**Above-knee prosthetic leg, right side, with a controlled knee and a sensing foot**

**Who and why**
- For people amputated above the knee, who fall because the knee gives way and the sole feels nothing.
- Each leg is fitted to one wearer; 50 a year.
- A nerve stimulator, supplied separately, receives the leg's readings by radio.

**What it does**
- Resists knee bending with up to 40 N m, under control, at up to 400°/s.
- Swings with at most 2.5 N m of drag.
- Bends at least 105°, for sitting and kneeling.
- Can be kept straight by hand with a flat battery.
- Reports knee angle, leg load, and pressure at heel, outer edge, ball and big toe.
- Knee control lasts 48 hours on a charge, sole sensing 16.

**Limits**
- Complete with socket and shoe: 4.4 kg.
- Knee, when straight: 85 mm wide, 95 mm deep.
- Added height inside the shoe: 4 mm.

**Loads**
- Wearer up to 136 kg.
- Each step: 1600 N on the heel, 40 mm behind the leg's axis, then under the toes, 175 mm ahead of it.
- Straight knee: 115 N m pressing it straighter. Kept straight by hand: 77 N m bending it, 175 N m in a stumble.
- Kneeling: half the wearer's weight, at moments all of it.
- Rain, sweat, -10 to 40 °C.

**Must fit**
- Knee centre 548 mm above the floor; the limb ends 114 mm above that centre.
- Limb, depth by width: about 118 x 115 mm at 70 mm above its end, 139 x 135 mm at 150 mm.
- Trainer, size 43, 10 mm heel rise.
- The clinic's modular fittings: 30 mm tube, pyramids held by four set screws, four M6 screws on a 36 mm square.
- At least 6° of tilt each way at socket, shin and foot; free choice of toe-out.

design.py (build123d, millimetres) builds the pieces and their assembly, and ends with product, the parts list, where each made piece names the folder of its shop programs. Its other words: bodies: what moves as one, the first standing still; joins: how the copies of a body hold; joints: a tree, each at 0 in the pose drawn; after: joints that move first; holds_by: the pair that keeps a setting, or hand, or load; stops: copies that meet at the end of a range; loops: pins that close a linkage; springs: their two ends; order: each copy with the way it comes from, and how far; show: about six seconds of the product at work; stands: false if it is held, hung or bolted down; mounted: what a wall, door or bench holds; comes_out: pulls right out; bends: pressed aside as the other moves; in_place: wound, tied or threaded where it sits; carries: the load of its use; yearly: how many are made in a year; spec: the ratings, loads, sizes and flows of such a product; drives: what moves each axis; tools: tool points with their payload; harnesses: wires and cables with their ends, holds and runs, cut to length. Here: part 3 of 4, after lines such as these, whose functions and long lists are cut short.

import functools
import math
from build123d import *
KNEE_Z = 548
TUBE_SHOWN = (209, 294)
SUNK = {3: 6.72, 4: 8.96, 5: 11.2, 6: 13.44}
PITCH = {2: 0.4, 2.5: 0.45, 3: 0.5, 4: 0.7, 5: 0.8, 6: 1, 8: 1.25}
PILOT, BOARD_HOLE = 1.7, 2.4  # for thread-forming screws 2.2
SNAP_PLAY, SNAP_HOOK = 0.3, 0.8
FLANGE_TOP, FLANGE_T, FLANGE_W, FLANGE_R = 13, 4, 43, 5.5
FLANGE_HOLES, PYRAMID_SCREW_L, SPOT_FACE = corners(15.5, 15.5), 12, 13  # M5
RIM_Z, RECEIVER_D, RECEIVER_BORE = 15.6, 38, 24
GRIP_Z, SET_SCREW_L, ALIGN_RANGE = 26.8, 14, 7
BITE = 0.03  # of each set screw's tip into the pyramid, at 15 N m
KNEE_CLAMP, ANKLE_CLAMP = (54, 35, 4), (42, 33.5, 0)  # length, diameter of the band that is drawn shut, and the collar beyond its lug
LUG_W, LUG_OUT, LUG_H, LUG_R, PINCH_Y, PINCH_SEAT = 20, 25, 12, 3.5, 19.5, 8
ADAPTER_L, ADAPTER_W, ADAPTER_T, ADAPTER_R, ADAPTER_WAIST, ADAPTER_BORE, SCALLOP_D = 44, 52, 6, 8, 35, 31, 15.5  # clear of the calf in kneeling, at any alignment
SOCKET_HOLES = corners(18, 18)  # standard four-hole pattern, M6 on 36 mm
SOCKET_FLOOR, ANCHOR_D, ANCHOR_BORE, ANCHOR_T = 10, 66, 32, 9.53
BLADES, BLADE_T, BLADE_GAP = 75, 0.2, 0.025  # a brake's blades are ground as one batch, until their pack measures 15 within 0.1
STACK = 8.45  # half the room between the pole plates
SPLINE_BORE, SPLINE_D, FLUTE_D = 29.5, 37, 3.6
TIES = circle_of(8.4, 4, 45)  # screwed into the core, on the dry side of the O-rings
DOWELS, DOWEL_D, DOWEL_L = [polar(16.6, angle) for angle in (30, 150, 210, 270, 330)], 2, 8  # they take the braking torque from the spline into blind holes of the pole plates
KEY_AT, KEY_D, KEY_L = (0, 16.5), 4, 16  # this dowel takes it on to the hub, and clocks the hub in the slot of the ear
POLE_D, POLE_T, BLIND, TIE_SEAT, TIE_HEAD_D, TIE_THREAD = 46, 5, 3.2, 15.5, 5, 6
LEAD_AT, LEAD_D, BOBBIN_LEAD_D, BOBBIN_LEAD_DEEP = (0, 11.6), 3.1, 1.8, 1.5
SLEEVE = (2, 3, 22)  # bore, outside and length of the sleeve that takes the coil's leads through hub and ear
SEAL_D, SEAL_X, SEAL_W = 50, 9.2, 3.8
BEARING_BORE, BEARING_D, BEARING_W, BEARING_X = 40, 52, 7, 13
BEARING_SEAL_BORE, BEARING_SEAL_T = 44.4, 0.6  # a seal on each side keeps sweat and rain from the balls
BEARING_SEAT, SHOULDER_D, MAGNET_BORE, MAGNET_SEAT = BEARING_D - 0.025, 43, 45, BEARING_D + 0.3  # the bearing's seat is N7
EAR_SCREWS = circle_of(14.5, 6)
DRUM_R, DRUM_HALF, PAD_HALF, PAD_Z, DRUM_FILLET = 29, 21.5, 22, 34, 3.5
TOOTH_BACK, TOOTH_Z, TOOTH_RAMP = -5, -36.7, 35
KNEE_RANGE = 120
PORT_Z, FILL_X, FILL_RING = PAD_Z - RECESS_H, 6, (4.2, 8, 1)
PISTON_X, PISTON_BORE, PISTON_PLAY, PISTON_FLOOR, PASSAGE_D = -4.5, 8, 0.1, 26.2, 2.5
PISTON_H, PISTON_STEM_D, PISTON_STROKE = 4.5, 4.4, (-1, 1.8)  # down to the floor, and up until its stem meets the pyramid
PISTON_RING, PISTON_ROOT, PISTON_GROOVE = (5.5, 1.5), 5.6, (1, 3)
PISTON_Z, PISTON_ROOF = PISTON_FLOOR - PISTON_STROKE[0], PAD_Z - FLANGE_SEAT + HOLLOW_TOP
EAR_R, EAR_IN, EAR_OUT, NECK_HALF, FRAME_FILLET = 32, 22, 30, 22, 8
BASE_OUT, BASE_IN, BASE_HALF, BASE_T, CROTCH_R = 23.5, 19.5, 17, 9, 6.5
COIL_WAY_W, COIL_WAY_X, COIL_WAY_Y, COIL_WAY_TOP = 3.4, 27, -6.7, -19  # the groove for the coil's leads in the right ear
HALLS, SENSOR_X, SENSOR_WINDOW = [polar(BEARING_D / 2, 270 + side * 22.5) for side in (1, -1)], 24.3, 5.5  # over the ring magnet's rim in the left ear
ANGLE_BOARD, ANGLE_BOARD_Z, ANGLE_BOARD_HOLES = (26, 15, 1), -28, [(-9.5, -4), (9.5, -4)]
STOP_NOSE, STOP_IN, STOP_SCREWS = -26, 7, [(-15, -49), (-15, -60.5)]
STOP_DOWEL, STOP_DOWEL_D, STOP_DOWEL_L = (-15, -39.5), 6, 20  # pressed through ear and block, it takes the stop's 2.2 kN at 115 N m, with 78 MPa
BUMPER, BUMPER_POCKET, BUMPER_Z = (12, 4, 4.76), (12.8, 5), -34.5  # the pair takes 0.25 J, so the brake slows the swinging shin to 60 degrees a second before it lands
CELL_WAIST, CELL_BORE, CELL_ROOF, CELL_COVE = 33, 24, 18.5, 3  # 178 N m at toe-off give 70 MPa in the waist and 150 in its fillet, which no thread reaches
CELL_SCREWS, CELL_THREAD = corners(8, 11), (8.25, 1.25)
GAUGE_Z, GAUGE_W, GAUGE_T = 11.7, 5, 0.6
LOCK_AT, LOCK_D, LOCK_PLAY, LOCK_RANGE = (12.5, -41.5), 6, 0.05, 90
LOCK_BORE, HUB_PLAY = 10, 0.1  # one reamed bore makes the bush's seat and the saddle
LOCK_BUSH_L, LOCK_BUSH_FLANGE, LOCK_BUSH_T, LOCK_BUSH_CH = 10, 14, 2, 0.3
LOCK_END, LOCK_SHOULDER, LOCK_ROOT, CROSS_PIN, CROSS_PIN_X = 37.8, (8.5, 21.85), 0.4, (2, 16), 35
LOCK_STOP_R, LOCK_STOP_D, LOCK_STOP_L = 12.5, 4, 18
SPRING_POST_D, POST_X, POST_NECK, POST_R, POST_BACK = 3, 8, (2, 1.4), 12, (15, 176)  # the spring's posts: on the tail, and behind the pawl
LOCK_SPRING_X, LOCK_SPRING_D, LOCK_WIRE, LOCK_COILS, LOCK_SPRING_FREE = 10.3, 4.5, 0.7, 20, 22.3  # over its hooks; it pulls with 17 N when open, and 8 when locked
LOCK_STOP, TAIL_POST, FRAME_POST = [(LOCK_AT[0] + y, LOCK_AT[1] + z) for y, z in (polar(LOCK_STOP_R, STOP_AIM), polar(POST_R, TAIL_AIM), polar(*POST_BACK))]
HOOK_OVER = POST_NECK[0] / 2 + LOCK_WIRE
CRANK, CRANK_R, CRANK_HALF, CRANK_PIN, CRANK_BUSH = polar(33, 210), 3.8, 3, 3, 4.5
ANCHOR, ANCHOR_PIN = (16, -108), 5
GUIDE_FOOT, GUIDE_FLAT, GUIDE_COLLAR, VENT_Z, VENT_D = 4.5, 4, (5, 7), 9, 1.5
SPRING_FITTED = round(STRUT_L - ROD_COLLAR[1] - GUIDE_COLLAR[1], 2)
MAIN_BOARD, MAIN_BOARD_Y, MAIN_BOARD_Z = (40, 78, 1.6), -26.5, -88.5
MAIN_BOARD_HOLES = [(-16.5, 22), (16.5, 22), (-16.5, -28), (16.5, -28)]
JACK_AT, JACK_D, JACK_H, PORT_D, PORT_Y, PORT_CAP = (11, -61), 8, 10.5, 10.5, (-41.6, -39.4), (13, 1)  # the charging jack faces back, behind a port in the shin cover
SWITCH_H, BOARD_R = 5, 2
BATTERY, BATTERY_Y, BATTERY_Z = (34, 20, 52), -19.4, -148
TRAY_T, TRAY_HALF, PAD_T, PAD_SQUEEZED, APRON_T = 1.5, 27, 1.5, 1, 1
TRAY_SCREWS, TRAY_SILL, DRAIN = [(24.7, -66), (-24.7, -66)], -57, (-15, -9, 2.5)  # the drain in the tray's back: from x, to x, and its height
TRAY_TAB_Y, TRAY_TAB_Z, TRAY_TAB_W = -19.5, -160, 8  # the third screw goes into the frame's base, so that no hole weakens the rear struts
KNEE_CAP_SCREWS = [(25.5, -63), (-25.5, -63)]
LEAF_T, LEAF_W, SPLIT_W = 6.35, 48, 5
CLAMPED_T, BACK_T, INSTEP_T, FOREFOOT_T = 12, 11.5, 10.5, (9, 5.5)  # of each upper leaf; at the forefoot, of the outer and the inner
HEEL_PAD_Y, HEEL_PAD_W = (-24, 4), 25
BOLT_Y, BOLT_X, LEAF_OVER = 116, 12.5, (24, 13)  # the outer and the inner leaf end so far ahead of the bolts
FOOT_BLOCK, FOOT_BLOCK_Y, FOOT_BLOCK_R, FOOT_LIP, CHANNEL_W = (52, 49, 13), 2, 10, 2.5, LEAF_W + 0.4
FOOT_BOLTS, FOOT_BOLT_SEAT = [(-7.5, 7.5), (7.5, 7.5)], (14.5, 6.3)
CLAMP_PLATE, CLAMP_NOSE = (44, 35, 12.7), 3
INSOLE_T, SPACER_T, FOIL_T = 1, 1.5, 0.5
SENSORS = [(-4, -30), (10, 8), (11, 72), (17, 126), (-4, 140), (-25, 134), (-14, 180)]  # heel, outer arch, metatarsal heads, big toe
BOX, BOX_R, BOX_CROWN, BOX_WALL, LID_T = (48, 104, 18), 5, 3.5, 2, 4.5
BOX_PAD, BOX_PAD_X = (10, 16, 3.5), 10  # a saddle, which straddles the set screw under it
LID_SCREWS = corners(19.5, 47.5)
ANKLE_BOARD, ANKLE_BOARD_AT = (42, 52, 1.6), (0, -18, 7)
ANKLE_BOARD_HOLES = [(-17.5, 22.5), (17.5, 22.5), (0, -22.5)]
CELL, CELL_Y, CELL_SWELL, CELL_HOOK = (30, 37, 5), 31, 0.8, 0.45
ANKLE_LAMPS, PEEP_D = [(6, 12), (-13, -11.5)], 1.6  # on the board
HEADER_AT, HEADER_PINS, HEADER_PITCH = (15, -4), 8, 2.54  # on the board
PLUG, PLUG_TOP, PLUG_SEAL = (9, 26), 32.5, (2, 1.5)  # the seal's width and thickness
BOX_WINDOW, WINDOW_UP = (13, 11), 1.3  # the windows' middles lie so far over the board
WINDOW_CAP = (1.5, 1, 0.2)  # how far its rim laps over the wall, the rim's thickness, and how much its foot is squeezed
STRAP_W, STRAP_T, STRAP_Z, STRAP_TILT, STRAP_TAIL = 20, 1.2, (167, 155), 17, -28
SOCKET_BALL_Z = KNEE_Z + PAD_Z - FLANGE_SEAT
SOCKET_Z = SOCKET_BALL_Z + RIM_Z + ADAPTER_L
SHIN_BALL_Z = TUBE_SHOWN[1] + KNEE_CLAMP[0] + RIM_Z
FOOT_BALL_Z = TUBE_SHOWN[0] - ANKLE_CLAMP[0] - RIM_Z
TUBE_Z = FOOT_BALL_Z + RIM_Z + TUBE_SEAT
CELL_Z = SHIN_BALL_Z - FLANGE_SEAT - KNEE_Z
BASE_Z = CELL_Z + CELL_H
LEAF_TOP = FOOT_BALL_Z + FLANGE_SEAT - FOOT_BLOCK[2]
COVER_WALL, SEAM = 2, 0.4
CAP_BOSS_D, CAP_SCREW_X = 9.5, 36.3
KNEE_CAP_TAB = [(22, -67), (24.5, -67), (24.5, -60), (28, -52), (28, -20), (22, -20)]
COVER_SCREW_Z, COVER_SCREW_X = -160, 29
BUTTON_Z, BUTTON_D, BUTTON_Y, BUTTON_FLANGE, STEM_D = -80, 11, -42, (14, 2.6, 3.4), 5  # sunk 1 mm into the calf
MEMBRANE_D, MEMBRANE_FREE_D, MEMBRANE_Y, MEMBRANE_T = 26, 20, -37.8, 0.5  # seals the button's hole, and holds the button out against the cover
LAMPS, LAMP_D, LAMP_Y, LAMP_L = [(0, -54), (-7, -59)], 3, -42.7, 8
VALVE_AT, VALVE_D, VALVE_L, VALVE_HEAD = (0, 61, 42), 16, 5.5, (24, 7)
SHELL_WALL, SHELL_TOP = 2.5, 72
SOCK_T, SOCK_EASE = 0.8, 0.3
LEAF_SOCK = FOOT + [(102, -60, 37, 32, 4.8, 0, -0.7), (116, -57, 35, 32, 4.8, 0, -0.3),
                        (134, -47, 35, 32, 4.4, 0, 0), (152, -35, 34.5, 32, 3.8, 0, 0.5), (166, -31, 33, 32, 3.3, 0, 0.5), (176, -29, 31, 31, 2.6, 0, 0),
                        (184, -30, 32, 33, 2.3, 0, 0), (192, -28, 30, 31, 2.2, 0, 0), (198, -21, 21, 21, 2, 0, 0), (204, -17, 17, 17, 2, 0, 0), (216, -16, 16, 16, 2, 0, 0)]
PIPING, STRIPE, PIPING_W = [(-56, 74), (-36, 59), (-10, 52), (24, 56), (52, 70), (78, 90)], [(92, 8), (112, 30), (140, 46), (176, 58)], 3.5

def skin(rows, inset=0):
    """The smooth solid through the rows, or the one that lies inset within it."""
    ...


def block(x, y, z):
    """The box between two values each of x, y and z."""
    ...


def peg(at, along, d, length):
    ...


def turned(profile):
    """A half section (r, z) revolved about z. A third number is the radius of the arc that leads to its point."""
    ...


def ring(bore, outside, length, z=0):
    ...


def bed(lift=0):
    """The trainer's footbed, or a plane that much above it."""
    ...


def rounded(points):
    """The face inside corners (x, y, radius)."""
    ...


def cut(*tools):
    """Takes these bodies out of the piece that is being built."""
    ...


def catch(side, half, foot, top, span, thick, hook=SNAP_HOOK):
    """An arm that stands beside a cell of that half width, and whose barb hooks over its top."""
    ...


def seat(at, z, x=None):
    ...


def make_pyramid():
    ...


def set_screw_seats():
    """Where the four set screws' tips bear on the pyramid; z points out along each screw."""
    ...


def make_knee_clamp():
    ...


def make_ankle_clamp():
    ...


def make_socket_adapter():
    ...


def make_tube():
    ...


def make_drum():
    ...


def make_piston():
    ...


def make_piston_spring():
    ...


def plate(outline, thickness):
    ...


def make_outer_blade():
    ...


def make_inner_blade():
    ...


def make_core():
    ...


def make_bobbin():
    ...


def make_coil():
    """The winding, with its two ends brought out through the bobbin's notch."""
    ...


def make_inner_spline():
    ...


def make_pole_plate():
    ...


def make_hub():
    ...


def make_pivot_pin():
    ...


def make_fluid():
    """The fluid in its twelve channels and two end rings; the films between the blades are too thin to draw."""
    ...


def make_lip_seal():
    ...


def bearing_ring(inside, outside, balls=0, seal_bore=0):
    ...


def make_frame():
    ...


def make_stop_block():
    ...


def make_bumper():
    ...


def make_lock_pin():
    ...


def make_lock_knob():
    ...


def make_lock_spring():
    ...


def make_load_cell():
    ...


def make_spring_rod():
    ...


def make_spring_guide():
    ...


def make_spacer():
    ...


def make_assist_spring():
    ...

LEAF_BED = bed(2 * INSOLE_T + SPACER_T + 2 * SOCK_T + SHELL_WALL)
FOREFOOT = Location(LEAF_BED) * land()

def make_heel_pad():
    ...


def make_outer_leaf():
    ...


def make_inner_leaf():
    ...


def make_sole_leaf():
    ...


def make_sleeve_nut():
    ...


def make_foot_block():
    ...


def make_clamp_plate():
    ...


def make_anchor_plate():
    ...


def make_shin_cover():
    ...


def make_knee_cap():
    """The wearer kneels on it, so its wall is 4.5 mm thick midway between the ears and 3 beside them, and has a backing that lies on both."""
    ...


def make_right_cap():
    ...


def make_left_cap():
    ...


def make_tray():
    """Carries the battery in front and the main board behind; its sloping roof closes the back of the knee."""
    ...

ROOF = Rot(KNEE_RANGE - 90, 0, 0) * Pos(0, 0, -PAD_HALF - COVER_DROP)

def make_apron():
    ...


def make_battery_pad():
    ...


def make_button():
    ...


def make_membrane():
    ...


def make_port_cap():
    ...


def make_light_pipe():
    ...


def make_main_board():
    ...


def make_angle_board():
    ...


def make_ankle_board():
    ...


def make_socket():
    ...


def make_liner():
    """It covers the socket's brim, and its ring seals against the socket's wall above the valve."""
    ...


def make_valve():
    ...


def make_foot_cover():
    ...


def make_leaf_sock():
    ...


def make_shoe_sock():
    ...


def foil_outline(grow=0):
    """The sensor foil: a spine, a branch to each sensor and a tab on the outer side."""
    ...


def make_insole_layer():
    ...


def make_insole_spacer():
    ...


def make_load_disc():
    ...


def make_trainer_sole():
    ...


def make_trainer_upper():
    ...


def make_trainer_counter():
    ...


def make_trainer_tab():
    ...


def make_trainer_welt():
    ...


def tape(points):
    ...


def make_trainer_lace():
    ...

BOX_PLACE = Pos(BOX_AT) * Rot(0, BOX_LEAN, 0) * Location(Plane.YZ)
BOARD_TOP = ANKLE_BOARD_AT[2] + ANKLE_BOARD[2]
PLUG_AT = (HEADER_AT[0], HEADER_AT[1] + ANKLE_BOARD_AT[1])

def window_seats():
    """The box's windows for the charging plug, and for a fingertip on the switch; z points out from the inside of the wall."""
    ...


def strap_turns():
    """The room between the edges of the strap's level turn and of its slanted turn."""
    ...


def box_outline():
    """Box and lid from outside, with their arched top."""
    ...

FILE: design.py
def make_ankle_box():
    wide, high, deep = BOX
    posts = [(x, y + ANKLE_BOARD_AT[1]) for x, y in ANKLE_BOARD_HOLES]
    with BuildPart() as box:
        extrude(box_outline(), deep)
        fillet(box.edges().group_by(Axis.Z)[0], 1.5)
        with BuildSketch():  # bears on the strap's level turn
            with Locations([(side * BOX_PAD_X, high / 2 - BOX_PAD[1] / 2 - 2) for side in (1, -1)]):
                RectangleRounded(*BOX_PAD[:2], 3)
        extrude(amount=-BOX_PAD[2])
        with BuildSketch(Plane.XY.offset(BOX_WALL)):
            RectangleRounded(wide - 2 * BOX_WALL, high - 2 * BOX_WALL, BOX_R - BOX_WALL)
            with Locations([(x + math.copysign(1, x), y + math.copysign(1, y)) for x, y in LID_SCREWS]):
                RectangleRounded(7.5, 7.5, 2.7, mode=Mode.SUBTRACT)
        extrude(amount=deep, mode=Mode.SUBTRACT)
        add([peg((x, y, BOX_WALL), (0, 0, 1), 5.4, ANKLE_BOARD_AT[2] - BOX_WALL) for x, y in posts])
        for side in (1, -1):  # the cell's cradle
            end = CELL_Y + side * (CELL[1] / 2 + SNAP_PLAY)
            add([catch(side, CELL[0] / 2, BOX_WALL, BOX_WALL + CELL[2] + CELL_SWELL, (CELL_Y - 6, CELL_Y + 6), 1, CELL_HOOK), block((-10, 10), (end, end + side * 1.5), (BOX_WALL, BOX_WALL + 4))])
        cut(*[peg((x, y, 1.2), (0, 0, 1), PILOT, deep) for x, y in posts], *[peg((x, y, deep), (0, 0, -1), PILOT, 8) for x, y in LID_SCREWS])
        for place in window_seats():
            with BuildSketch(Plane(place)):
                RectangleRounded(*BOX_WINDOW, 1.5)
            extrude(amount=BOX_WALL, mode=Mode.SUBTRACT)
    return box.part


def make_window_cap():
    """Its foot is squeezed into the window, and its rim lies on the wall outside."""
    (x, y), (over, thick, squeeze) = BOX_WINDOW, WINDOW_CAP
    with BuildPart() as cap:
        with BuildSketch():
            RectangleRounded(x + squeeze, y + squeeze, 1.5)
        extrude(amount=BOX_WALL)
        with BuildSketch(Plane.XY.offset(BOX_WALL)):
            RectangleRounded(x + 2 * over, y + 2 * over, 3)
        extrude(amount=thick)
    return cap.part


def plug_outline(grow=0):
    """One corner is rounded off, so that the plug passes the lid one way only."""
    x, y = PLUG[0] / 2 + grow, PLUG[1] / 2 + grow
    return rounded([(-x, -y, 1 + grow), (x, -y, 1 + grow), (x, y, 4 + grow), (-x, y, 1 + grow)])


def plug_seal_outline():
    """Lies on the lid and grips the plug. It is drawn as the plug stretches it: its hole is cut 0.4 smaller each way."""
    with BuildSketch() as seal:
        add(plug_outline(PLUG_SEAL[0]))
        add(plug_outline(), mode=Mode.SUBTRACT)
    return seal.face()


def make_plug_seal():
    return plate(plug_seal_outline(), PLUG_SEAL[1])


def make_ankle_lid():
    wide, high, deep = BOX
    with BuildPart() as lid:
        extrude(Pos(0, 0, deep) * box_outline(), LID_T)
        fillet(lid.edges().group_by(Axis.Z)[-1], 1.5)
        with BuildSketch(Plane.XY.offset(deep)):
            RectangleRounded(wide - 2 * BOX_WALL, high - 18, 3)
        extrude(amount=LID_T - BOX_WALL, mode=Mode.SUBTRACT)
        add([block((-15, 15), (side * (high / 2 - BOX_WALL - 0.3), side * (high / 2 - BOX_WALL - 2)), (deep - 1.5, deep)) for side in (1, -1)])  # lips that find the box
        extrude(Pos(*PLUG_AT, deep) * plug_outline(SEAM), LID_T, mode=Mode.SUBTRACT)
        with Locations([(x, y, deep + LID_T) for x, y in LID_SCREWS]):
            CounterBoreHole(BOARD_HOLE / 2, 2.3, 2)
        with Locations([(x, y + ANKLE_BOARD_AT[1], deep + LID_T) for x, y in ANKLE_LAMPS]):
            Hole(PEEP_D / 2)
    return lid.part


def make_strap():
    """One level turn round the sock, one slanted turn that laps over it and over the box's lid, and the end laid down the back of the box."""
    wide, _, deep = BOX
    top = deep + LID_T
    inner = SHELL_WALL + SOCK_EASE
    level, slanted = strap_turns()
    with BuildPart() as strap:
        add([skin(LEAF_SOCK, inner - STRAP_T) & level, skin(LEAF_SOCK, inner - 2 * STRAP_T) & slanted])
        add((BOX_PLACE * block((-wide / 2 - STRAP_T, wide / 2 + STRAP_T), (-60, 60), (-25, top + STRAP_T))) & slanted)
        add(BOX_PLACE * block((-wide / 2 - STRAP_T, -wide / 2), (STRAP_TAIL, 20), (1.5, deep)))
        cut(skin(LEAF_SOCK, inner))
        cut(BOX_PLACE * block((-wide / 2, wide / 2), (-60, 60), (0, top)), BOX_PLACE * block((-wide / 2, wide / 2), (-60, 60), (-BOX_PAD[2], 1)))
    return strap.part


def header_pins():
    return [(0, (k - (HEADER_PINS - 1) / 2) * HEADER_PITCH) for k in range(HEADER_PINS)]


def make_header():
    with BuildPart() as header:
        Box(HEADER_PITCH, HEADER_PINS * HEADER_PITCH, HEADER_PITCH, align=(Align.CENTER, Align.CENTER, Align.MIN))
        add([peg((x, y, HEADER_PITCH), (0, 0, 1), 0.8, 6) for x, y in header_pins()])
    return header.part


def make_insole_plug():
    with BuildPart() as plug:
        extrude(plug_outline(), PLUG_TOP - BOARD_TOP - HEADER_PITCH)
        fillet(plug.edges().group_by(Axis.Z)[-1], 0.8)
        cut(*[peg((x, y, 0), (0, 0, 1), 0.8, 6.5) for x, y in header_pins()])
    return plug.part


# ======== Standard parts

def slab(size, radius):
    with BuildPart() as body:
        Box(*size, align=(Align.CENTER, Align.CENTER, Align.MIN))
        fillet(body.edges(), radius)
    return body.part


def screw(kind, d, length):
    """A socket screw: "cap" ISO 4762, "sunk" ISO 10642, "button" ISO 7380 or "set" ISO 4026."""
    r, tip = d / 2, min(0.12 * d, 0.6)
    head = {"cap": {2: 3.8, 2.5: 4.5, 4: 7, 5: 8.5}, "sunk": SUNK, "button": {6: 10.5, 8: 14}, "set": {d: d}}[kind][d] / 2
    key = {"cap": {2: 1.5, 2.5: 2, 4: 3, 5: 4}, "sunk": {3: 2, 4: 2.5, 5: 3, 6: 4}, "button": {6: 4, 8: 5}, "set": {8: 4}}[kind][d]
    top = {"cap": [(r, 0), (head, 0), (head, 0.9 * d), (head - 0.08 * d, d), (0, d)], "sunk": [(r, r - head), (head, 0), (0, 0)],
           "button": [(r, 0), (head, 0), (head, 0.08 * d), (0.4 * d, 0.55 * d, -d), (0, 0.55 * d)], "set": [(r, 0), (0, 0)]}[kind]
    with BuildPart() as body:
        add(turned([(0, -length), (r - tip, -length), (r, tip - length), *top]))
        with BuildSketch(Plane.XY.offset(top[-1][1])):
            RegularPolygon(key / 2, 6, major_radius=False)
        extrude(amount=-0.45 * d, mode=Mode.SUBTRACT)
    return body.part


def tapping_screw(length):
    with BuildPart() as body:
        add(turned([(0, -length), (0.2, -length), (1.1, 1.8 - length), (1.1, 0), (2.1, 0), (2.1, 1), (1.4, 1.8), (0, 1.8)]))
        cut(block((-1.1, 1.1), (-0.25, 0.25), (0.8, 2)), block((-0.25, 0.25), (-1.1, 1.1), (0.8, 2)))
    return body.part


def dowel(d, length):
    return turned([(0, 0), (d / 2 - 0.3, 0), (d / 2, 0.3), (d / 2, length - 0.3), (d / 2 - 0.3, length), (0, length)])


def spring_post(length):
    """A grooved pin with a neck for a spring's hook."""
    with BuildPart() as post:
        add(dowel(SPRING_POST_D, length))
        cut(ring(POST_NECK[0], 2 * SPRING_POST_D, POST_NECK[1], LOCK_SPRING_X - POST_X - POST_NECK[1] / 2))
    return post.part


def spring_pin(d, length):
    with BuildPart() as pin:
        add(dowel(d, length))
        cut(peg((0, 0, 0), (0, 0, 1), 0.6 * d, length), block((-0.06 * d, 0.06 * d), (-d, 0), (0, length)))
    return pin.part


def make_lock_bush():
    with BuildPart() as bush:
        with Locations((0, 0, LOCK_BUSH_T - LOCK_BUSH_L)):
            Cylinder(LOCK_BORE / 2, LOCK_BUSH_L, align=(Align.CENTER, Align.CENTER, Align.MIN))
        Cylinder(LOCK_BUSH_FLANGE / 2, LOCK_BUSH_T, align=(Align.CENTER, Align.CENTER, Align.MIN))
        Cylinder(LOCK_D / 2, 3 * LOCK_BUSH_L, mode=Mode.SUBTRACT)
        rims = bush.edges().filter_by(GeomType.CIRCLE).group_by(Axis.Z)
        chamfer(rims[0] + rims[-1], LOCK_BUSH_CH)
    return bush.part

def o_ring(bore, cord):
    with BuildPart() as body:
        Torus((bore + cord) / 2, cord / 2)
    return body.part


def make_jack():
    """For a standard barrel plug 3.5 x 1.35."""
    pin, bore = 1.3 / 2, 3.9 / 2
    return turned([(0, 0), (JACK_D / 2, 0), (JACK_D / 2, JACK_H), (bore, JACK_H), (bore, 2), (pin, 2), (pin, JACK_H - 1), (0, JACK_H - 1)])


def make_tact_switch():
    with BuildPart() as switch:
        Box(6, 6, 3.5, align=(Align.CENTER, Align.CENTER, Align.MIN))
        Cylinder(1.75, SWITCH_H, align=(Align.CENTER, Align.CENTER, Align.MIN))
    return switch.part


# ======== Places

KNEE = Pos(0, 0, KNEE_Z)
RIGHT, LEFT = KNEE * seat((0, 0, 0), (1, 0, 0), (0, 1, 0)), KNEE * seat((0, 0, 0), (-1, 0, 0), (0, -1, 0))
SIDES = (RIGHT, LEFT)
OVER = Rot(0, 180, 0)
SOCKET_BALL, SHIN_BALL, FOOT_BALL = Pos(0, 0, SOCKET_BALL_Z), Pos(0, 0, SHIN_BALL_Z) * OVER, Pos(0, 0, FOOT_BALL_Z) * Rot(0, 0, 180)
BALLS = (SOCKET_BALL, SHIN_BALL, FOOT_BALL)
SET_SCREWS = [ball * place * Pos(0, 0, SET_SCREW_L - BITE) for ball in BALLS for place in set_screw_seats()]
STRUT_UP = (Vector(0, *CRANK) - Vector(0, *ANCHOR)).normalized()
GUIDE = KNEE * seat((0, *ANCHOR), STRUT_UP, (1, 0, 0))
MAIN_PLACE = KNEE * Pos(0, MAIN_BOARD_Y, MAIN_BOARD_Z) * Location(Plane.XZ)
ANGLE_PLACE = LEFT * Pos(0, ANGLE_BOARD_Z, SENSOR_X)
LOCK, LOCK_PULL = RIGHT * Pos(LOCK_AT), (Vector(0, *TAIL_POST) - Vector(0, *FRAME_POST)).normalized()
PISTON, FILL = KNEE * Pos(PISTON_X, 0, PISTON_Z), KNEE * Pos(FILL_X, 0, PORT_Z)
ANKLE_PLACE = BOX_PLACE * Pos(ANKLE_BOARD_AT)
BLADE_X = [(k - (BLADES - 1) / 2) * (BLADE_T + BLADE_GAP) - BLADE_T / 2 for k in range(BLADES)]

if __name__ == "__main__":
    pyramid, hub, pole_plate, pivot_pin, stop_block, bumper = make_pyramid(), make_hub(), make_pole_plate(), make_pivot_pin(), make_stop_block(), make_bumper()
    outer_blade, inner_blade, spacer, light_pipe, sleeve_nut = make_outer_blade(), make_inner_blade(), make_spacer(), make_light_pipe(), make_sleeve_nut()
    insole_layer, load_disc, lip_seal, coil_seal, window_cap = make_insole_layer(), make_load_disc(), make_lip_seal(), o_ring(SPLINE_BORE - 2, 1), make_window_cap()
    outer_race, inner_race, washer, torque_dowel = bearing_ring(47.8, BEARING_D, seal_bore=BEARING_SEAL_BORE), bearing_ring(BEARING_BORE, 44.2, balls=44), ring(6.4, 12, 1.6), dowel(DOWEL_D, DOWEL_L)
    set_screw, pinch_screw, socket_screw, pyramid_screw, ear_screw = screw("set", 8, SET_SCREW_L), screw("cap", 5, 16), screw("sunk", 6, 25), screw("sunk", 5, PYRAMID_SCREW_L), screw("sunk", 4, 16)
    tie_screw, stop_screw, tray_screw, cap_screw, sensor_screw = screw("cap", 2.5, 12), screw("sunk", 5, 20), screw("cap", 2.5, 6), screw("sunk", 3, 12), screw("cap", 2, 3)
    cover_screw, tab_screw, foot_bolt, forefoot_bolt = screw("sunk", 3, 10), screw("cap", 2.5, 8), screw("button", 8, 45), screw("button", 6, 22)
    board_screw, lid_screw, stop_dowel, hub_dowel = tapping_screw(6.5), tapping_screw(9.5), dowel(STOP_DOWEL_D, STOP_DOWEL_L), dowel(KEY_D, KEY_L)
    assembly = Compound(children=[
        Pos(0, 0, SOCKET_Z) * make_socket(),  # Socket-1
        Pos(0, 0, SOCKET_Z) * make_liner(),  # Liner-1
        Pos(0, 0, SOCKET_Z) * seat(VALVE_AT, (0, 1, 0)) * make_valve(),  # Air valve-1
        Pos(0, 0, SOCKET_Z + SOCKET_FLOOR) * make_anchor_plate(),  # Anchor plate-1
        SOCKET_BALL * make_socket_adapter(),  # Socket adapter-1
        *[Pos(x, y, SOCKET_Z - ADAPTER_T) * OVER * socket_screw for x, y in SOCKET_HOLES],  # Socket screw
        *[ball * pyramid for ball in BALLS],  # Pyramid
        *[ball * Pos(x, y, FLANGE_TOP) * pyramid_screw for ball in BALLS for x, y in FLANGE_HOLES],  # Pyramid screw
        *[place * set_screw for place in SET_SCREWS],  # Set screw
        KNEE * make_drum(),  # Drum-1
        *[RIGHT * Pos(0, 0, x) * outer_blade for x in BLADE_X[::2]],  # Outer blade
        *[RIGHT * Pos(0, 0, x) * inner_blade for x in BLADE_X[1::2]],  # Inner blade
        RIGHT * make_fluid(),  # Brake fluid-1
        FILL * ring(*FILL_RING),  # Sealing ring-1
        FILL * Pos(0, 0, FILL_RING[2]) * screw("cap", 4, 6),  # Fill plug-1
        PISTON * make_piston(),  # Piston-1
        PISTON * Pos(0, 0, sum(PISTON_GROOVE) / 2) * o_ring(*PISTON_RING),  # Piston O-ring-1
        PISTON * Pos(0, 0, PISTON_H) * make_piston_spring(),  # Piston spring-1
        RIGHT * make_core(),  # Core-1
        RIGHT * make_bobbin(),  # Bobbin-1
        RIGHT * make_coil(),  # Coil-1
        RIGHT * make_inner_spline(),  # Inner spline-1
        *[side * Pos(0, 0, STACK - 0.4) * coil_seal for side in SIDES],  # Coil O-ring
        *[side * pole_plate for side in SIDES],  # Pole plate
        *[side * Pos(0, 0, SEAL_X) * lip_seal for side in SIDES],  # Lip seal
        *[side * Pos(0, 0, BEARING_X) * outer_race for side in SIDES],  # Bearing outer ring
        *[side * Pos(0, 0, BEARING_X) * inner_race for side in SIDES],  # Bearing inner ring
        *[side * hub for side in SIDES],  # Hub
        *[side * Pos(x, y, TIE_SEAT) * tie_screw for side in SIDES for x, y in TIES],  # Tie screw
        *[side * Pos(x, y, STACK + BLIND - DOWEL_L) * torque_dowel for side in SIDES for x, y in DOWELS],  # Torque dowel
        *[side * Pos(*KEY_AT, STACK + POLE_T - BLIND) * hub_dowel for side in SIDES],  # Hub dowel
        RIGHT * Pos(*LEAD_AT, STACK) * ring(*SLEEVE),  # Hub sleeve-1
        LEFT * ring(MAGNET_BORE, BEARING_D, DRUM_HALF - BEARING_X - BEARING_W, BEARING_X + BEARING_W),  # Ring magnet-1
        KNEE * make_frame(),  # Frame-1
        *[side * pivot_pin for side in SIDES],  # Pivot pin
        *[side * Pos(x, y, EAR_OUT) * ear_screw for side in SIDES for x, y in EAR_SCREWS],  # Ear screw
        *[RIGHT * Pos(0, 0, x) * stop_block for x in (STOP_IN, -EAR_IN)],  # Stop block
        *[KNEE * seat((side * EAR_OUT, y, z), (side, 0, 0)) * stop_screw for side in (1, -1) for y, z in STOP_SCREWS],  # Stop screw
        *[KNEE * seat((side * EAR_OUT, *STOP_DOWEL), (-side, 0, 0)) * stop_dowel for side in (1, -1)],  # Stop dowel
        *[KNEE * Pos(side * (EAR_IN + STOP_IN) / 2, TOOTH_BACK, BUMPER_Z) * Location(Plane.XZ) * bumper for side in (1, -1)],  # Bumper
        LOCK * Pos(0, 0, EAR_OUT) * make_lock_bush(),  # Lock bush-1
        LOCK * make_lock_pin(),  # Lock pin-1
        LOCK * make_lock_knob(),  # Lock knob-1
        LOCK * seat((-CROSS_PIN[1] / 2, 0, CROSS_PIN_X), (1, 0, 0), (0, 0, 1)) * spring_pin(*CROSS_PIN),  # Knob pin-1
        RIGHT * Pos(*LOCK_STOP, EAR_OUT - LOCK_STOP_L) * dowel(LOCK_STOP_D, LOCK_STOP_L),  # Lock stop-1
        RIGHT * Pos(*TAIL_POST, POST_X) * spring_post(8),  # Tail post-1
        RIGHT * Pos(*FRAME_POST, POST_X) * spring_post(20),  # Frame post-1
        KNEE * seat((LOCK_SPRING_X, *FRAME_POST), LOCK_PULL, (1, 0, 0)) * Pos(0, 0, -HOOK_OVER) * Rot(0, 0, 90) * make_lock_spring(),  # Lock spring-1
        KNEE * seat((0, *CRANK), -STRUT_UP, (1, 0, 0)) * make_spring_rod(),  # Spring rod-1
        RIGHT * Pos(CRANK) * ring(CRANK_PIN + 0.04, CRANK_BUSH, 2 * CRANK_HALF, -CRANK_HALF),  # Crank bush-1
        RIGHT * Pos(*CRANK, -6) * dowel(CRANK_PIN, 12),  # Crank pin-1
        GUIDE * make_spring_guide(),  # Spring guide-1
        GUIDE * Pos(0, 0, GUIDE_COLLAR[1]) * make_assist_spring(),  # Assist spring-1
        RIGHT * Pos(*ANCHOR, -27.5) * dowel(ANCHOR_PIN, 55),  # Anchor pin-1
        *[RIGHT * Pos(*ANCHOR, x) * spacer for x in (GUIDE_FLAT + 0.1, -EAR_IN)],  # Spacer
        KNEE * Pos(0, 0, CELL_Z) * make_load_cell(),  # Load cell-1
        KNEE * Pos(0, 0, CELL_Z + GAUGE_Z) * ring(CELL_WAIST + 0.05, CELL_WAIST + 2 * GAUGE_T, GAUGE_W),  # Strain gauges-1
        *[KNEE * Pos(x, y, BASE_Z + BASE_T) * pinch_screw for x, y in CELL_SCREWS],  # Load cell screw
        KNEE * make_tray(),  # Tray-1
        *[KNEE * seat(at, (0, -1, 0)) * tray_screw for at in [*[(x, -NECK_HALF - TRAY_T, z) for x, z in TRAY_SCREWS], (0, TRAY_TAB_Y, TRAY_TAB_Z)]],  # Tray screw
        KNEE * ROOF * make_apron(),  # Apron-1
        KNEE * Pos(0, BATTERY_Y + PAD_T - PAD_SQUEEZED, BATTERY_Z) * Location(Plane.XZ) * make_battery_pad(),  # Battery pad-1
        KNEE * Pos(0, BATTERY_Y + BATTERY[1] / 2, BATTERY_Z) * slab(BATTERY, 0.3),  # Battery-1
        MAIN_PLACE * make_main_board(),  # Main board-1
        MAIN_PLACE * Pos(0, BUTTON_Z - MAIN_BOARD_Z, MAIN_BOARD[2]) * make_tact_switch(),  # Power switch-1
        MAIN_PLACE * Pos(JACK_AT[0], JACK_AT[1] - MAIN_BOARD_Z, MAIN_BOARD[2]) * make_jack(),  # Charging jack-1
        *[MAIN_PLACE * Pos(x, y, MAIN_BOARD[2]) * board_screw for x, y in MAIN_BOARD_HOLES],  # Main board screw
        ANGLE_PLACE * make_angle_board(),  # Angle board-1
        *[ANGLE_PLACE * Pos(x, y, ANGLE_BOARD[2]) * sensor_screw for x, y in ANGLE_BOARD_HOLES],  # Angle board screw
        KNEE * make_knee_cap(),  # Knee cap-1
        *[KNEE * seat((x, KNEE_CAP_TAB[1][0], z), (0, 1, 0)) * tab_screw for x, z in KNEE_CAP_SCREWS],  # Knee cap screw
        KNEE * make_shin_cover(),  # Shin cover-1
        *[KNEE * seat((side * COVER_SCREW_X, 0, COVER_SCREW_Z), (side, 0, 0)) * cover_screw for side in (1, -1)],  # Cover screw
        KNEE * seat((0, BUTTON_Y, BUTTON_Z), (0, 1, 0)) * make_button(),  # Button-1
        KNEE * seat((0, MEMBRANE_Y, BUTTON_Z), (0, 1, 0)) * make_membrane(),  # Membrane-1
        KNEE * seat((JACK_AT[0], PORT_Y[0], JACK_AT[1]), (0, 1, 0)) * make_port_cap(),  # Port cap-1
        *[KNEE * seat((x, LAMP_Y, z), (0, 1, 0)) * light_pipe for x, z in LAMPS],  # Light pipe
        KNEE * make_right_cap(),  # Right cap-1
        KNEE * make_left_cap(),  # Left cap-1
        *[side * Pos(0, 0, CAP_SCREW_X) * cap_screw for side in SIDES],  # Side cap screw
        SHIN_BALL * make_knee_clamp(),  # Knee clamp-1
        Pos(0, 0, TUBE_Z) * make_tube(),  # Tube-1
        FOOT_BALL * make_ankle_clamp(),  # Ankle clamp-1
        *[ball * seat((PINCH_SEAT, -PINCH_Y, RIM_Z + size[0] - size[2] - LUG_H / 2), (1, 0, 0)) * pinch_screw for ball, size in ((SHIN_BALL, KNEE_CLAMP), (FOOT_BALL, ANKLE_CLAMP))],  # Pinch screw
        Pos(0, 0, LEAF_TOP) * make_foot_block(),  # Foot block-1
        Pos(0, 0, LEAF_TOP - 2 * CLAMPED_T - CLAMP_PLATE[2]) * make_clamp_plate(),  # Clamp plate-1
        *[Pos(x, y, LEAF_TOP + FOOT_BLOCK[2] - FOOT_BOLT_SEAT[1]) * foot_bolt for x, y in FOOT_BOLTS],  # Foot bolt
        Location() * make_outer_leaf(),  # Outer leaf-1
        Location() * make_inner_leaf(),  # Inner leaf-1
        Location(LEAF_BED) * make_sole_leaf(),  # Sole leaf-1
        Location(Plane.YZ.offset(-HEEL_PAD_W / 2)) * make_heel_pad(),  # Heel pad-1
        *[FOREFOOT * Pos(x, 0) * sleeve_nut for x in (BOLT_X, -BOLT_X)],  # Sleeve nut
        *[FOREFOOT * Pos(x, 0, LEAF_T + sum(FOREFOOT_T)) * washer for x in (BOLT_X, -BOLT_X)],  # Forefoot washer
        *[FOREFOOT * Pos(x, 0, LEAF_T + sum(FOREFOOT_T) + 1.6) * forefoot_bolt for x in (BOLT_X, -BOLT_X)],  # Forefoot bolt
        Location() * make_leaf_sock(),  # Leaf sock-1
        Location() * make_foot_cover(),  # Foot cover-1
        Location() * make_shoe_sock(),  # Shoe sock-1
        *[Location(bed(z)) * insole_layer for z in (0, INSOLE_T + SPACER_T)],  # Insole layer
        Location(bed(INSOLE_T)) * make_insole_spacer(),  # Insole spacer-1
        Location(bed(INSOLE_T)) * plate(foil_outline(), FOIL_T),  # Sensor foil-1
        *[Location(bed(INSOLE_T + FOIL_T)) * Pos(at) * load_disc for at in SENSORS],  # Load disc
        Location() * make_trainer_sole(),  # Trainer sole-1
        Location() * make_trainer_upper(),  # Trainer upper-1
        Location() * make_trainer_counter(),  # Trainer counter-1
        Location() * make_trainer_tab(),  # Trainer tab-1
        Location() * make_trainer_welt(),  # Trainer welt-1
        Location() * tape(PIPING),  # Trainer piping-1
        Location() * tape(STRIPE),  # Trainer stay-1
        Location() * make_trainer_lace(),  # Trainer lace-1
        BOX_PLACE * make_ankle_box(),  # Ankle box-1
        *[BOX_PLACE * place * window_cap for place in window_seats()],  # Window cap
        BOX_PLACE * Pos(0, CELL_Y, BOX_WALL) * slab(CELL, 0.3),  # Ankle cell-1
        ANKLE_PLACE * make_ankle_board(),  # Ankle board-1
        ANKLE_PLACE * Pos(*HEADER_AT, ANKLE_BOARD[2]) * make_header(),  # Insole header-1
        *[ANKLE_PLACE * Pos(x, y, ANKLE_BOARD[2]) * board_screw for x, y in ANKLE_BOARD_HOLES],  # Ankle board screw
        Location() * make_strap(),  # Strap-1
        BOX_PLACE * make_ankle_lid(),  # Ankle lid-1
        BOX_PLACE * Pos(*PLUG_AT, BOX[2] + LID_T) * make_plug_seal(),  # Plug seal-1
        *[BOX_PLACE * Pos(x, y, BOX[2] + LID_T - 2) * lid_screw for x, y in LID_SCREWS],  # Lid screw
        BOX_PLACE * Pos(*PLUG_AT, BOARD_TOP + HEADER_PITCH) * make_insole_plug(),  # Insole plug-1
    ])


def made(name, material, finish, **more):
    return {name: {"folder": name.lower().replace(" ", "_"), "material": material, "finish": finish, **more}}


def bought(name, material, finish, grams, **more):
    return {"bought": name, "material": material, "finish": finish, "grams": grams, **more}


def copies(name, last, first=1):
    return [f"{name}-{k}" for k in range(first, last + 1)]


def put(names, way, travel):
    """One step for each of these copies."""
    return [{"put": [name], "from": list(way), "travel": travel} for name in ([names] if isinstance(names, str) else names)]


def each_side(name, travel, count=1):
    return put(copies(name, count), OUTWARD, travel) + put(copies(name, 2 * count, count + 1), INWARD, travel)


def drum_end(k, way):
    """Seal, bearing and hub close one end of the drum."""
    return [*put(f"Lip seal-{k}", way, 20), {"put": [f"Bearing outer ring-{k}", f"Bearing inner ring-{k}"], "from": way, "travel": 20}, *put(f"Hub-{k}", way, 20)]


def set_screws(first):
    return [step for k in range(first, first + 4) for step in put(f"Set screw-{k}", SET_SCREWS[k - 1].z_axis.direction, 20)]


def knee(x, y, z):
    return [x, y, KNEE_Z + z]


def ankle(x, y, z):
    return list((BOX_PLACE * Pos(x, y, z)).position)


def lead(on, at, out):
    return {"on": on, "by": "lead", "at": at, "out": list(out)}


def stuck(by, on, at, along):
    return {"by": by, "on": on, "at": at, "along": along}


def wires(size, nets, amps):
    """One wire for each net and its colour, from pin to like pin."""
    return [[net, f"a.{k}", f"b.{k}", f"{size} {colour}", amps] for k, (net, colour) in enumerate(nets.items(), 1)]


def alignment(name, on, moves, ball, first, pyramid):
    """A pyramid joint: it tilts once its set screws are backed off."""
    # A prosthetist follows each screw with its opposite, and the screws square the pyramid up again, so that the turn is only play
    return {"name": name, "type": "ball", "on": on, "moves": moves, "at": list(ball.position), "axis": UP, "range": {way: [-ALIGN_RANGE, ALIGN_RANGE] for way in ("tilt", "lean", "turn")},
            "after": {f"set screw {k}": BACK_OFF for k in range(first, first + 4)}, "holds_by": [f"Set screw-{first}", pyramid]}


OUTWARD, INWARD, FRONT, BACK, UP, DOWN = [1, 0, 0], [-1, 0, 0], [0, 1, 0], [0, -1, 0], [0, 0, 1], [0, 0, -1]
BED_UP, LAND_UP, BOX_OUT = bed().z_dir, FOREFOOT.z_axis.direction, BOX_PLACE.z_axis.direction
BACK_OFF = 4 * 360
AL, STAINLESS = "aluminium 7075-T6", "stainless steel 303"
HARD, TITANIUM = "stainless steel 420", "titanium Ti-6Al-4V"
IRON = "mild steel S235"  # the core carries 1.45 T at full current
LEAF = AL
BLACK, GREEN, ANODISED, PAINTED = "#26272c plastic", "#6fe03a plastic", "#1b1b20 anodised aluminium", "#1b1b20 paint"
BEARING, TRAINER = "thin section bearing 40 x 52 x 7, radial, full complement, 2RS, greased, C3, 5.3 kN", "trainer, right, size 43"

product = {
    "name": "Above-knee prosthesis with magnetorheological knee and sensor insole",
    "yearly": 50,  # fitted to one wearer at a time
    "pieces": {
        **made("Socket", "PA12", "#34353a paint"),
        **made("Anchor plate", "aluminium 6061-T6", "aluminium"),
        **made("Socket adapter", TITANIUM, "titanium"),
        **made("Pyramid", TITANIUM, "titanium"),
        **made("Drum", AL, ANODISED),
        **made("Piston", "acetal (POM)", "white plastic"),
        **made("Piston spring", "spring steel", "blackened steel"),
        **made("Outer blade", "spring steel", "ground steel"),
        **made("Inner blade", "spring steel", "ground steel"),
        **made("Core", IRON, "steel"),
        **made("Pole plate", IRON, "chrome"),
        **made("Bobbin", "acetal (POM)", "white plastic"),
        **made("Inner spline", STAINLESS, "stainless steel"),
        **made("Hub", AL, "aluminium"),
        **made("Pivot pin", STAINLESS, "stainless steel"),
        **made("Frame", AL, "aluminium"),
        **made("Stop block", STAINLESS, "stainless steel"),
        **made("Bumper", "rubber NBR", "black rubber"),  # 90 Shore A
        **made("Lock pin", HARD, "blackened steel"),
        **made("Lock knob", "PA12", BLACK),
        **made("Lock spring", "spring steel", "blackened steel"),
        **made("Spring rod", STAINLESS, "blackened steel"),
        **made("Spring guide", "phosphor bronze", "bronze"),
        **made("Assist spring", "spring steel", "blackened steel"),
        **made("Spacer", "acetal (POM)", "black plastic"),
        **made("Load cell", AL, "aluminium"),
        **made("Tray", "PA12", BLACK),
        **made("Apron", "rubber EPDM", "black rubber"),
        **made("Battery pad", "foam", "grey foam"),
        **made("Main board", "FR4", "green"),
        **made("Angle board", "FR4", "green"),
        **made("Knee cap", "PA12", BLACK),
        **made("Shin cover", "PA12", BLACK),
        **made("Right cap", "PA12", BLACK),
        **made("Left cap", "PA12", BLACK),
        **made("Button", "acetal (POM)", "#626266 plastic"),
        **made("Membrane", "rubber EPDM", "black rubber"),
        **made("Light pipe", "acrylic", "#a8e6b0 plastic"),
        **made("Knee clamp", TITANIUM, "titanium"),
        **made("Ankle clamp", TITANIUM, "titanium"),
        **made("Tube", TITANIUM, "titanium"),
        **made("Foot block", AL, ANODISED),
        **made("Clamp plate", AL, ANODISED),
        **made("Outer leaf", LEAF, PAINTED),
        **made("Inner leaf", LEAF, PAINTED),
        **made("Sole leaf", LEAF, PAINTED),
        **made("Heel pad", "rubber NBR", "black rubber"),  # 90 Shore A, as it props the sole leaf at heel strike
        **made("Sleeve nut", STAINLESS, "stainless steel"),
        **made("Insole layer", "foam", "grey foam"),
        **made("Insole spacer", "foam", "grey foam"),
        **made("Load disc", "PET", "white plastic"),
        **made("Ankle board", "FR4", "green"),
        **made("Ankle box", "PA12", GREEN),
        **made("Ankle lid", "PA12", GREEN),
        **made("Window cap", "rubber EPDM", "black rubber"),
        **made("Plug seal", "rubber EPDM", "black rubber"),
        "Liner": bought("silicone liner for a thigh, 3 mm, with a sealing ring", "silicone", "#b9bcc0 rubber", 365),
        "Air valve": bought("one-way socket expulsion valve, 16 mm seat", "PA6", "white plastic", 6),
        "Brake fluid": bought("magnetorheological fluid MRF-140CG", "oil", "dark grey", 2.1),
        "Coil": bought("coil of enamelled copper wire 0.355, 200 turns, 2.9 ohm, 7.4 V 1.6 A peak", "copper", "copper", 15),
        "Lip seal": bought("spring-loaded PTFE lip seal 46 x 50 x 3.8", "PTFE", "#c9b98a plastic", 2),
        "Bearing outer ring": bought(BEARING, "bearing steel", "ground steel", 15.1),
        "Bearing inner ring": bought(BEARING, "bearing steel", "ground steel", 18.6),
        "Crank bush": bought("PTFE-lined plain bush 3 x 4.5 x 6", "bronze", "bronze", 0.4),
        "Lock bush": bought("flanged sintered bush 6 x 10 x 10, flange 14 x 2", "sintered bronze SINT-A50, oil-soaked", "bronze", 4.31),
        "Knob pin": bought("slotted spring pin ISO 8752 2 x 16, heavy duty, 2.82 kN", "spring steel", "oiled spring steel", 0.236, flexible=True),
        "Stop dowel": bought("hardened dowel pin 6 m6 x 20, steel, ISO 8734", "hardened steel, 60 HRC", "ground steel", 4.44),
        "Sealing ring": bought("flat sealing ring DIN 7603 4 x 8 x 1, aluminium, for M4", "aluminium, annealed", "aluminium", 0.1),
        "Ring magnet": bought("neodymium ring magnet 52 x 45 x 1.5, magnetised across its diameter, north pole marked", "neodymium", "nickel", 6),
        "Tail post": bought("grooved pin with neck DIN 1469, 3 x 8", "steel", "steel", 0.4),
        "Frame post": bought("grooved pin with neck DIN 1469, 3 x 20", "steel", "steel", 1.1),
        "Hub sleeve": bought("silicone grommet sleeve 3 x 2, 22 long", "silicone", "white rubber", 0.1),
        "Port cap": bought("silicone dust cap for a 10.5 mm hole", "silicone", "#26272c rubber", 0.4),
        "Strain gauges": bought("strain gauges, two full bridges of 1000 ohm, front and rear, on polyimide tape, 3.3 V", "polyimide tape", "#c8862a plastic", 1, flexible=True),
        "Battery": bought("lithium-ion pack 2 x 103450, 7.4 V, 1.8 Ah, with protection board, thermistor and leads", "cells in shrink sleeve", "#2f55a8 plastic", 76),
        "Power switch": bought("sealed push key for boards, 6 mm square, 12 V 50 mA", "PBT", "black plastic", 0.3),
        "Charging jack": bought("upright DC jack for boards, 3.5 x 1.35, 24 V 2 A", "PBT", "black plastic", 0.9),
        "Leaf sock": bought("knitted polyethylene foot sock", "fabric", "#1b1b1f fabric", 30),
        "Foot cover": bought("cosmetic foot shell, right, size 27", "TPU", "#dca07c plastic", 140),
        "Shoe sock": bought("ankle sock, size 43", "fabric", "#3b3a44 fabric", 22),
        "Sensor foil": bought("insole foil with seven force-sensing resistors, 3.3 V, with lead", "PET", "#c8862a plastic", 4, flexible=True),
        "Trainer sole": bought(TRAINER, "rubber", "#ddd5c6 rubber", 170),
        "Trainer upper": bought(TRAINER, "fabric", "#403d3e fabric", 150),
        "Trainer counter": bought(TRAINER, "leather", "#6b6159 leather", 8),
        "Trainer tab": bought(TRAINER, "leather", "#4a4644 leather", 2),
        "Trainer welt": bought(TRAINER, "rubber", "#47444a rubber", 2),
        "Trainer piping": bought(TRAINER, "leather", "#eeeeee leather", 1),
        "Trainer stay": bought(TRAINER, "leather", "#eeeeee leather", 1),
        "Trainer lace": bought(TRAINER, "fabric", "#77736f fabric", 3),
        "Ankle cell": bought("lithium pouch cell 503035, 3.7 V, 0.5 Ah, 5 x 30 x 37, with protection board and thermistor", "cell in aluminium foil", "aluminium", 10),
        "Insole header": bought("pin header 1 x 8, 2.54, 3 A", "PBT", "black plastic", 0.5),
        "Insole plug": bought("overmoulded angled plug 1 x 8, 2.54", "PBT", "#35508c plastic", 6),
        "Strap": bought("hook-and-loop strap 20 mm", "fabric", "#b8b9c2 fabric", 9),
        "Coil O-ring": {"bought": "ORING 27.5x1"},
        "Piston O-ring": {"bought": "ORING 5.5x1.5"},
        "Torque dowel": {"bought": "ISO2338 2x8"},
        "Hub dowel": {"bought": "ISO2338 4x16"},
        "Lock stop": {"bought": "ISO2338 4x18"},
        "Socket screw": {"bought": "ISO10642 M6x25"},
        "Pyramid screw": {"bought": "ISO10642 M5x12"},
        "Set screw": {"bought": "ISO4026 M8x14", "finish": "stainless steel"},
        "Fill plug": {"bought": "ISO4762 M4x6"},
        "Tie screw": {"bought": "ISO4762 M2.5x12"},
        "Ear screw": {"bought": "ISO10642 M4x16"},
        "Stop screw": {"bought": "ISO10642 M5x20"},
        "Crank pin": {"bought": "ISO2338 3x12"},
        "Anchor pin": {"bought": "ISO2338 5x55"},
        "Load cell screw": {"bought": "ISO4762 M5x16"},
        "Tray screw": {"bought": "ISO4762 M2.5x6"},
        "Main board screw": {"bought": "TAPPING 2.2x6.5"},
        "Angle board screw": {"bought": "ISO4762 M2x3"},
        "Knee cap screw": {"bought": "ISO4762 M2.5x8"},
        "Cover screw": {"bought": "ISO10642 M3x10", "finish": "blackened steel"},
        "Side cap screw": {"bought": "ISO10642 M3x12", "finish": "blackened steel"},
        "Pinch screw": {"bought": "ISO4762 M5x16", "finish": "zinc steel"},  # class 12.9 with zinc flake, tightened to 9 N m
        "Foot bolt": {"bought": "ISO7380 M8x45"},
        "Forefoot washer": {"bought": "ISO7089 M6"},
        "Forefoot bolt": {"bought": "ISO7380 M6x22"},
        "Ankle board screw": {"bought": "TAPPING 2.2x6.5"},
        "Lid screw": {"bought": "TAPPING 2.2x9.5"},
    },
    "bodies": {
        "socket": ["Socket-1", "Liner-1", "Air valve-1", "Anchor plate-1", "Socket adapter-1", *copies("Socket screw", 4)],
        "thigh": ["Drum-1", "Pyramid-1", *copies("Pyramid screw", 4), *copies("Outer blade", BLADES // 2 + 1), "Brake fluid-1", "Sealing ring-1", "Fill plug-1", "Piston spring-1", *copies("Lip seal", 2),
                  *copies("Bearing outer ring", 2), "Ring magnet-1", "Crank bush-1"],
        "shin": ["Frame-1", "Core-1", "Bobbin-1", "Coil-1", "Inner spline-1", *copies("Inner blade", BLADES // 2), *copies("Tie screw", 8), *copies("Ear screw", 12),
                 *copies("Torque dowel", 2 * len(DOWELS)), *copies("Hub dowel", 2), *copies("Tray screw", 3), "Hub sleeve-1", "Lock bush-1", "Lock stop-1", "Frame post-1", "Lock spring-1",
                 *[copy for name in ("Coil O-ring", "Pole plate", "Bearing inner ring", "Hub", "Pivot pin", "Stop block", "Stop dowel", "Bumper", "Spacer", "Angle board screw", "Knee cap screw",
                                     "Cover screw", "Light pipe", "Side cap screw") for copy in copies(name, 2)],
                 *[copy for name in ("Stop screw", "Load cell screw", "Main board screw") for copy in copies(name, 4)],
                 "Anchor pin-1", "Load cell-1", "Strain gauges-1", "Pyramid-2", *copies("Pyramid screw", 8, 5), "Tray-1", "Battery pad-1", "Battery-1", "Main board-1", "Power switch-1", "Charging jack-1",
                 "Angle board-1", "Knee cap-1", "Shin cover-1", "Apron-1", "Button-1", "Membrane-1", "Port cap-1", "Right cap-1", "Left cap-1"],
        "lock": ["Lock pin-1", "Tail post-1", "Lock knob-1", "Knob pin-1"],
        "piston": ["Piston-1", "Piston O-ring-1"],
        "guide": ["Spring guide-1", "Assist spring-1"],
        "rod": ["Spring rod-1", "Crank pin-1"],
        "clamp": ["Knee clamp-1", "Pinch screw-1"],
        "pylon": ["Tube-1", "Ankle clamp-1", "Pinch screw-2"],
        "foot": ["Foot block-1", "Pyramid-3", *copies("Pyramid screw", 12, 9), "Clamp plate-1", "Outer leaf-1", "Inner leaf-1", "Sole leaf-1", "Heel pad-1",
                 *[copy for name in ("Foot bolt", "Sleeve nut", "Forefoot washer", "Forefoot bolt", "Insole layer") for copy in copies(name, 2)],
                 "Leaf sock-1", "Foot cover-1", "Shoe sock-1", "Insole spacer-1", "Sensor foil-1", *copies("Load disc", len(SENSORS)),
                 *(TRAINER_PARTS := [f"Trainer {part}-1" for part in ("sole", "upper", "counter", "tab", "welt", "piping", "stay", "lace")]),
                 "Ankle box-1", "Ankle cell-1", "Ankle board-1", "Insole header-1", *copies("Ankle board screw", 3), "Strap-1", "Ankle lid-1", *copies("Lid screw", 4), "Insole plug-1",
                 *copies("Window cap", 2), "Plug seal-1"],
        **{f"screw {k}": [f"Set screw-{k}"] for k in range(1, 13)},
    },

    # Every screw in metal is set with removable threadlocker, which also seals the socket's screws. The lock's saddle, pawl and spring hooks are smeared with PTFE grease.
    "joins": [
        ["Air valve-1", "Socket-1", "glue"],
        ["Anchor plate-1", "Socket-1", "glue"],  # bedded in sealant, so that no air passes its screws
        ["Liner-1", "Anchor plate-1", "rests"], ["Liner-1", "Socket-1", "rests"],  # worn on the thigh, and held by suction
        *[[pin, "Inner spline-1", "glue"] for pin in copies("Torque dowel", 2 * len(DOWELS))],  # retaining compound, as on the hubs' dowels and bearing seats
        *[join for k in (1, 2) for join in (
            [f"Bearing outer ring-{k}", "Drum-1", "press"], [f"Bearing inner ring-{k}", f"Hub-{k}", "glue"], [f"Hub dowel-{k}", f"Hub-{k}", "glue"], [f"Lip seal-{k}", "Drum-1", "press"],
            [f"Pivot pin-{k}", "Frame-1", "press"], [f"Stop dowel-{k}", "Frame-1", "press"], [f"Stop dowel-{k}", f"Stop block-{k}", "press"], [f"Bumper-{k}", f"Stop block-{k}", "glue"],
            [f"Light pipe-{k}", "Shin cover-1", "glue"], [f"Insole layer-{k}", "Insole spacer-1", "glue"])],
        ["Coil-1", "Bobbin-1", "linked"], ["Ring magnet-1", "Drum-1", "glue"],  # its north pole points at the crank, and so passes between the Hall sensors at half the knee's range
        ["Hub sleeve-1", "Hub-1", "glue"],  # with neutral-curing silicone sealant
        ["Lock stop-1", "Frame-1", "press"], ["Frame post-1", "Frame-1", "press"], ["Tail post-1", "Lock pin-1", "press"],
        ["Apron-1", "Tray-1", "glue"], ["Membrane-1", "Shin cover-1", "glue"], ["Port cap-1", "Shin cover-1", "press"],
        ["Crank bush-1", "Drum-1", "press"], ["Lock bush-1", "Frame-1", "press"], ["Knob pin-1", "Lock pin-1", "press"], ["Knob pin-1", "Lock knob-1", "press"],
        ["Crank pin-1", "Spring rod-1", "press"], ["Anchor pin-1", "Frame-1", "press"],
        ["Strain gauges-1", "Load cell-1", "glue"], ["Battery pad-1", "Tray-1", "glue"], ["Battery-1", "Tray-1", "snap"],
        ["Power switch-1", "Main board-1", "solder"], ["Charging jack-1", "Main board-1", "solder"],
        ["Ankle clamp-1", "Tube-1", "clamp"], ["Heel pad-1", "Sole leaf-1", "glue"],
        ["Sensor foil-1", "Insole layer-1", "glue"], *[[disc, "Sensor foil-1", "glue"] for disc in copies("Load disc", len(SENSORS))],
        ["Ankle cell-1", "Ankle box-1", "snap"], ["Insole header-1", "Ankle board-1", "solder"],
        ["Insole plug-1", "Insole header-1", "press"],  # held by its spring contacts, and pulled by hand
        # The ankle lid is bedded in silicone sealant, and its lamp holes are filled with clear resin
        ["Window cap-1", "Ankle box-1", "press"], ["Window cap-2", "Ankle box-1", "press"], ["Plug seal-1", "Ankle lid-1", "glue"],
        ["Strap-1", "Leaf sock-1", "tie"], ["Strap-1", "Ankle box-1", "tie"],  # wound round both, and closed by hook and loop
    ],
    # The foot has no hinge: under the heaviest wearer its leaves give about 9 mm at the ball, 13 at the toe and 3 at the heel, but stand here as one body
    "joints": [
        alignment("socket alignment", "socket", "thigh", SOCKET_BALL, 1, "Pyramid-1"),
        {"name": "knee", "type": "hinge", "on": "thigh", "moves": "shin", "at": knee(0, 0, 0), "axis": INWARD, "range": [0, KNEE_RANGE]},
        {"name": "expansion", "type": "slide", "on": "thigh", "moves": "piston", "at": list(PISTON.position), "axis": UP, "range": list(PISTON_STROKE), "holds_by": "load"},
        {"name": "strut swing", "type": "hinge", "on": "shin", "moves": "guide", "at": knee(0, *ANCHOR), "axis": OUTWARD},
        {"name": "strut stroke", "type": "slide", "on": "guide", "moves": "rod", "at": knee(0, *CRANK), "axis": list(STRUT_UP)},
        {"name": "lock", "type": "hinge", "on": "shin", "moves": "lock", "at": knee(EAR_OUT, *LOCK_AT), "axis": INWARD, "range": [0, LOCK_RANGE]},
        alignment("shin alignment", "shin", "clamp", SHIN_BALL, 5, "Pyramid-2"),
        {"name": "toe-out", "type": "hinge", "on": "clamp", "moves": "pylon", "at": [0, 0, TUBE_SHOWN[1]], "axis": UP, "holds_by": ["Knee clamp-1", "Tube-1"]},
        alignment("foot alignment", "pylon", "foot", FOOT_BALL, 9, "Pyramid-3"),
        *[{"name": f"set screw {k + 1}", "type": "screw", "on": ("socket", "clamp", "pylon")[k // 4], "moves": f"screw {k + 1}", "at": list(place.position),
           "axis": list(place.z_axis.direction), "pitch": PITCH[8], "range": [0, 11 * 360], "comes_out": True} for k, place in enumerate(SET_SCREWS)],
    ],
    # The brake's 76 films hold 20 N m at 0.5 A, and 45 N m at 1.6 A, which it bears for some minutes and which flows even from 6.6 V at 60 C. Without current it lets go.
    # it holds the heaviest wearer's whole weight up to 7 degrees of flexion; beyond that it yields at its rated torque, and the hip takes the rest.
    # The knee has no motor, and this drive only resists: the wearer's hip and the spring move the shin
    "drives": [{"joint": "knee", "by": ["Drum-1", "Coil-1"], "rated": 40, "peak": 40, "speed": 400, "brake": False}],
    "tools": [{"on": "Trainer sole-1", "at": [0, 0, 0], "payload_kg": 0}],  # the foot lifts nothing; the wearer stands on it
    "loops": [{"between": ["rod", "thigh"], "at": knee(0, *CRANK), "axis": OUTWARD}],
    "stops": [{"joint": "knee", "at": 0, "between": ["Drum-1", "Bumper-1"]}, {"joint": "knee", "at": KNEE_RANGE, "between": ["Drum-1", "Stop block-1"]},
              *[{"joint": "lock", "at": end, "between": ["Lock pin-1", "Lock stop-1"]} for end in (0, LOCK_RANGE)],
              *[{"joint": "expansion", "at": end, "between": ["Piston-1", stop]} for end, stop in zip(PISTON_STROKE, ("Drum-1", "Pyramid-1"))]],
    # Sock, strap and box are pulled down before the foot is aligned
    "bends": [["Leaf sock-1", "Tube-1"], ["Leaf sock-1", "Ankle clamp-1"], *[[cloth, copy] for cloth in ("Leaf sock-1", "Strap-1") for copy in copies("Set screw", 12, 9)]],
    "springs": [{"copy": "Assist spring-1", "from": ["guide", list((GUIDE * Pos(0, 0, GUIDE_COLLAR[1])).position)],
                 "to": ["rod", list((GUIDE * Pos(0, 0, GUIDE_COLLAR[1] + SPRING_FITTED)).position)]},
                {"copy": "Lock spring-1", "from": ["shin", knee(LOCK_SPRING_X, *FRAME_POST)], "to": ["lock", knee(LOCK_SPRING_X, *TAIL_POST)]},
                {"copy": "Piston spring-1", "from": ["thigh", knee(PISTON_X, 0, PISTON_ROOF)], "to": ["piston", knee(PISTON_X, 0, PISTON_Z + PISTON_H)]}],
    # Knee: pack, 7.4 V, through BT1 and a 2 A fuse; charged at 0.5 A from 15 V at the jack. A switching regulator gives 3.3 V, 29 mA, and takes 15 mA from the pack. A charge lasts 85 hours.
    #   Coil: pulsed by a full bridge and limited at its shunt, 1.6 A peak and 6 mA over a day, on J2. A reverse pulse demagnetises the brake for each swing.
    #   Angle: two Hall sensors on J3. Strain gauges: amplifiers U5 and U8 on J4; their sum is the load, their difference tells heel from toe.
    #   The key starts the regulator, and the controller holds it on. Held for 3 s with the leg unloaded, it switches off to 0.05 mA; the knee can then be locked by hand.
    # Ankle box: cell, 3.7 V, through BT1 and the slide switch; charged at 245 mA from USB. A regulator gives 3.3 V, 20 mA. Insole: seven dividers on J2.
    # Knee and ankle box report by radio, so no cable runs along the tube or crosses a joint.
    "harnesses": [
        {"name": "Coil leads", "after": "Tray screw-3",
         "ends": {"a": lead("Coil-1", knee(STACK, *LEAD_AT), OUTWARD) | {"pitch": 0.8}, "b": {"board": "Main board-1", "ref": "J2", "fitted_in_place": True}},
         "holds": {"ear": stuck("glue", "Frame-1", knee(30.9, -8.3, -3), DOWN), "groove": stuck("glue", "Frame-1", knee(27.9, COIL_WAY_Y, -32), DOWN),
                   "neck": stuck("glue", "Frame-1", knee(27.9, COIL_WAY_Y, -60), DOWN), "arm": stuck("tape", "Frame-1", knee(28.8, -17.5, -92), BACK)},
         "runs": [["a", 45, knee(30.5, *LEAD_AT), knee(32.8, -3, 10), knee(31.8, -7.5, 4), "ear", 33, "groove", 29, "neck", 40, knee(28.3, -7, -78), knee(29, -10, -89), "arm", 19, knee(27.5, -28, -92), "b"]],
         "wires": wires("AWG28 PTFE", {"COIL_A": "red", "COIL_B": "blue"}, 1.6)},
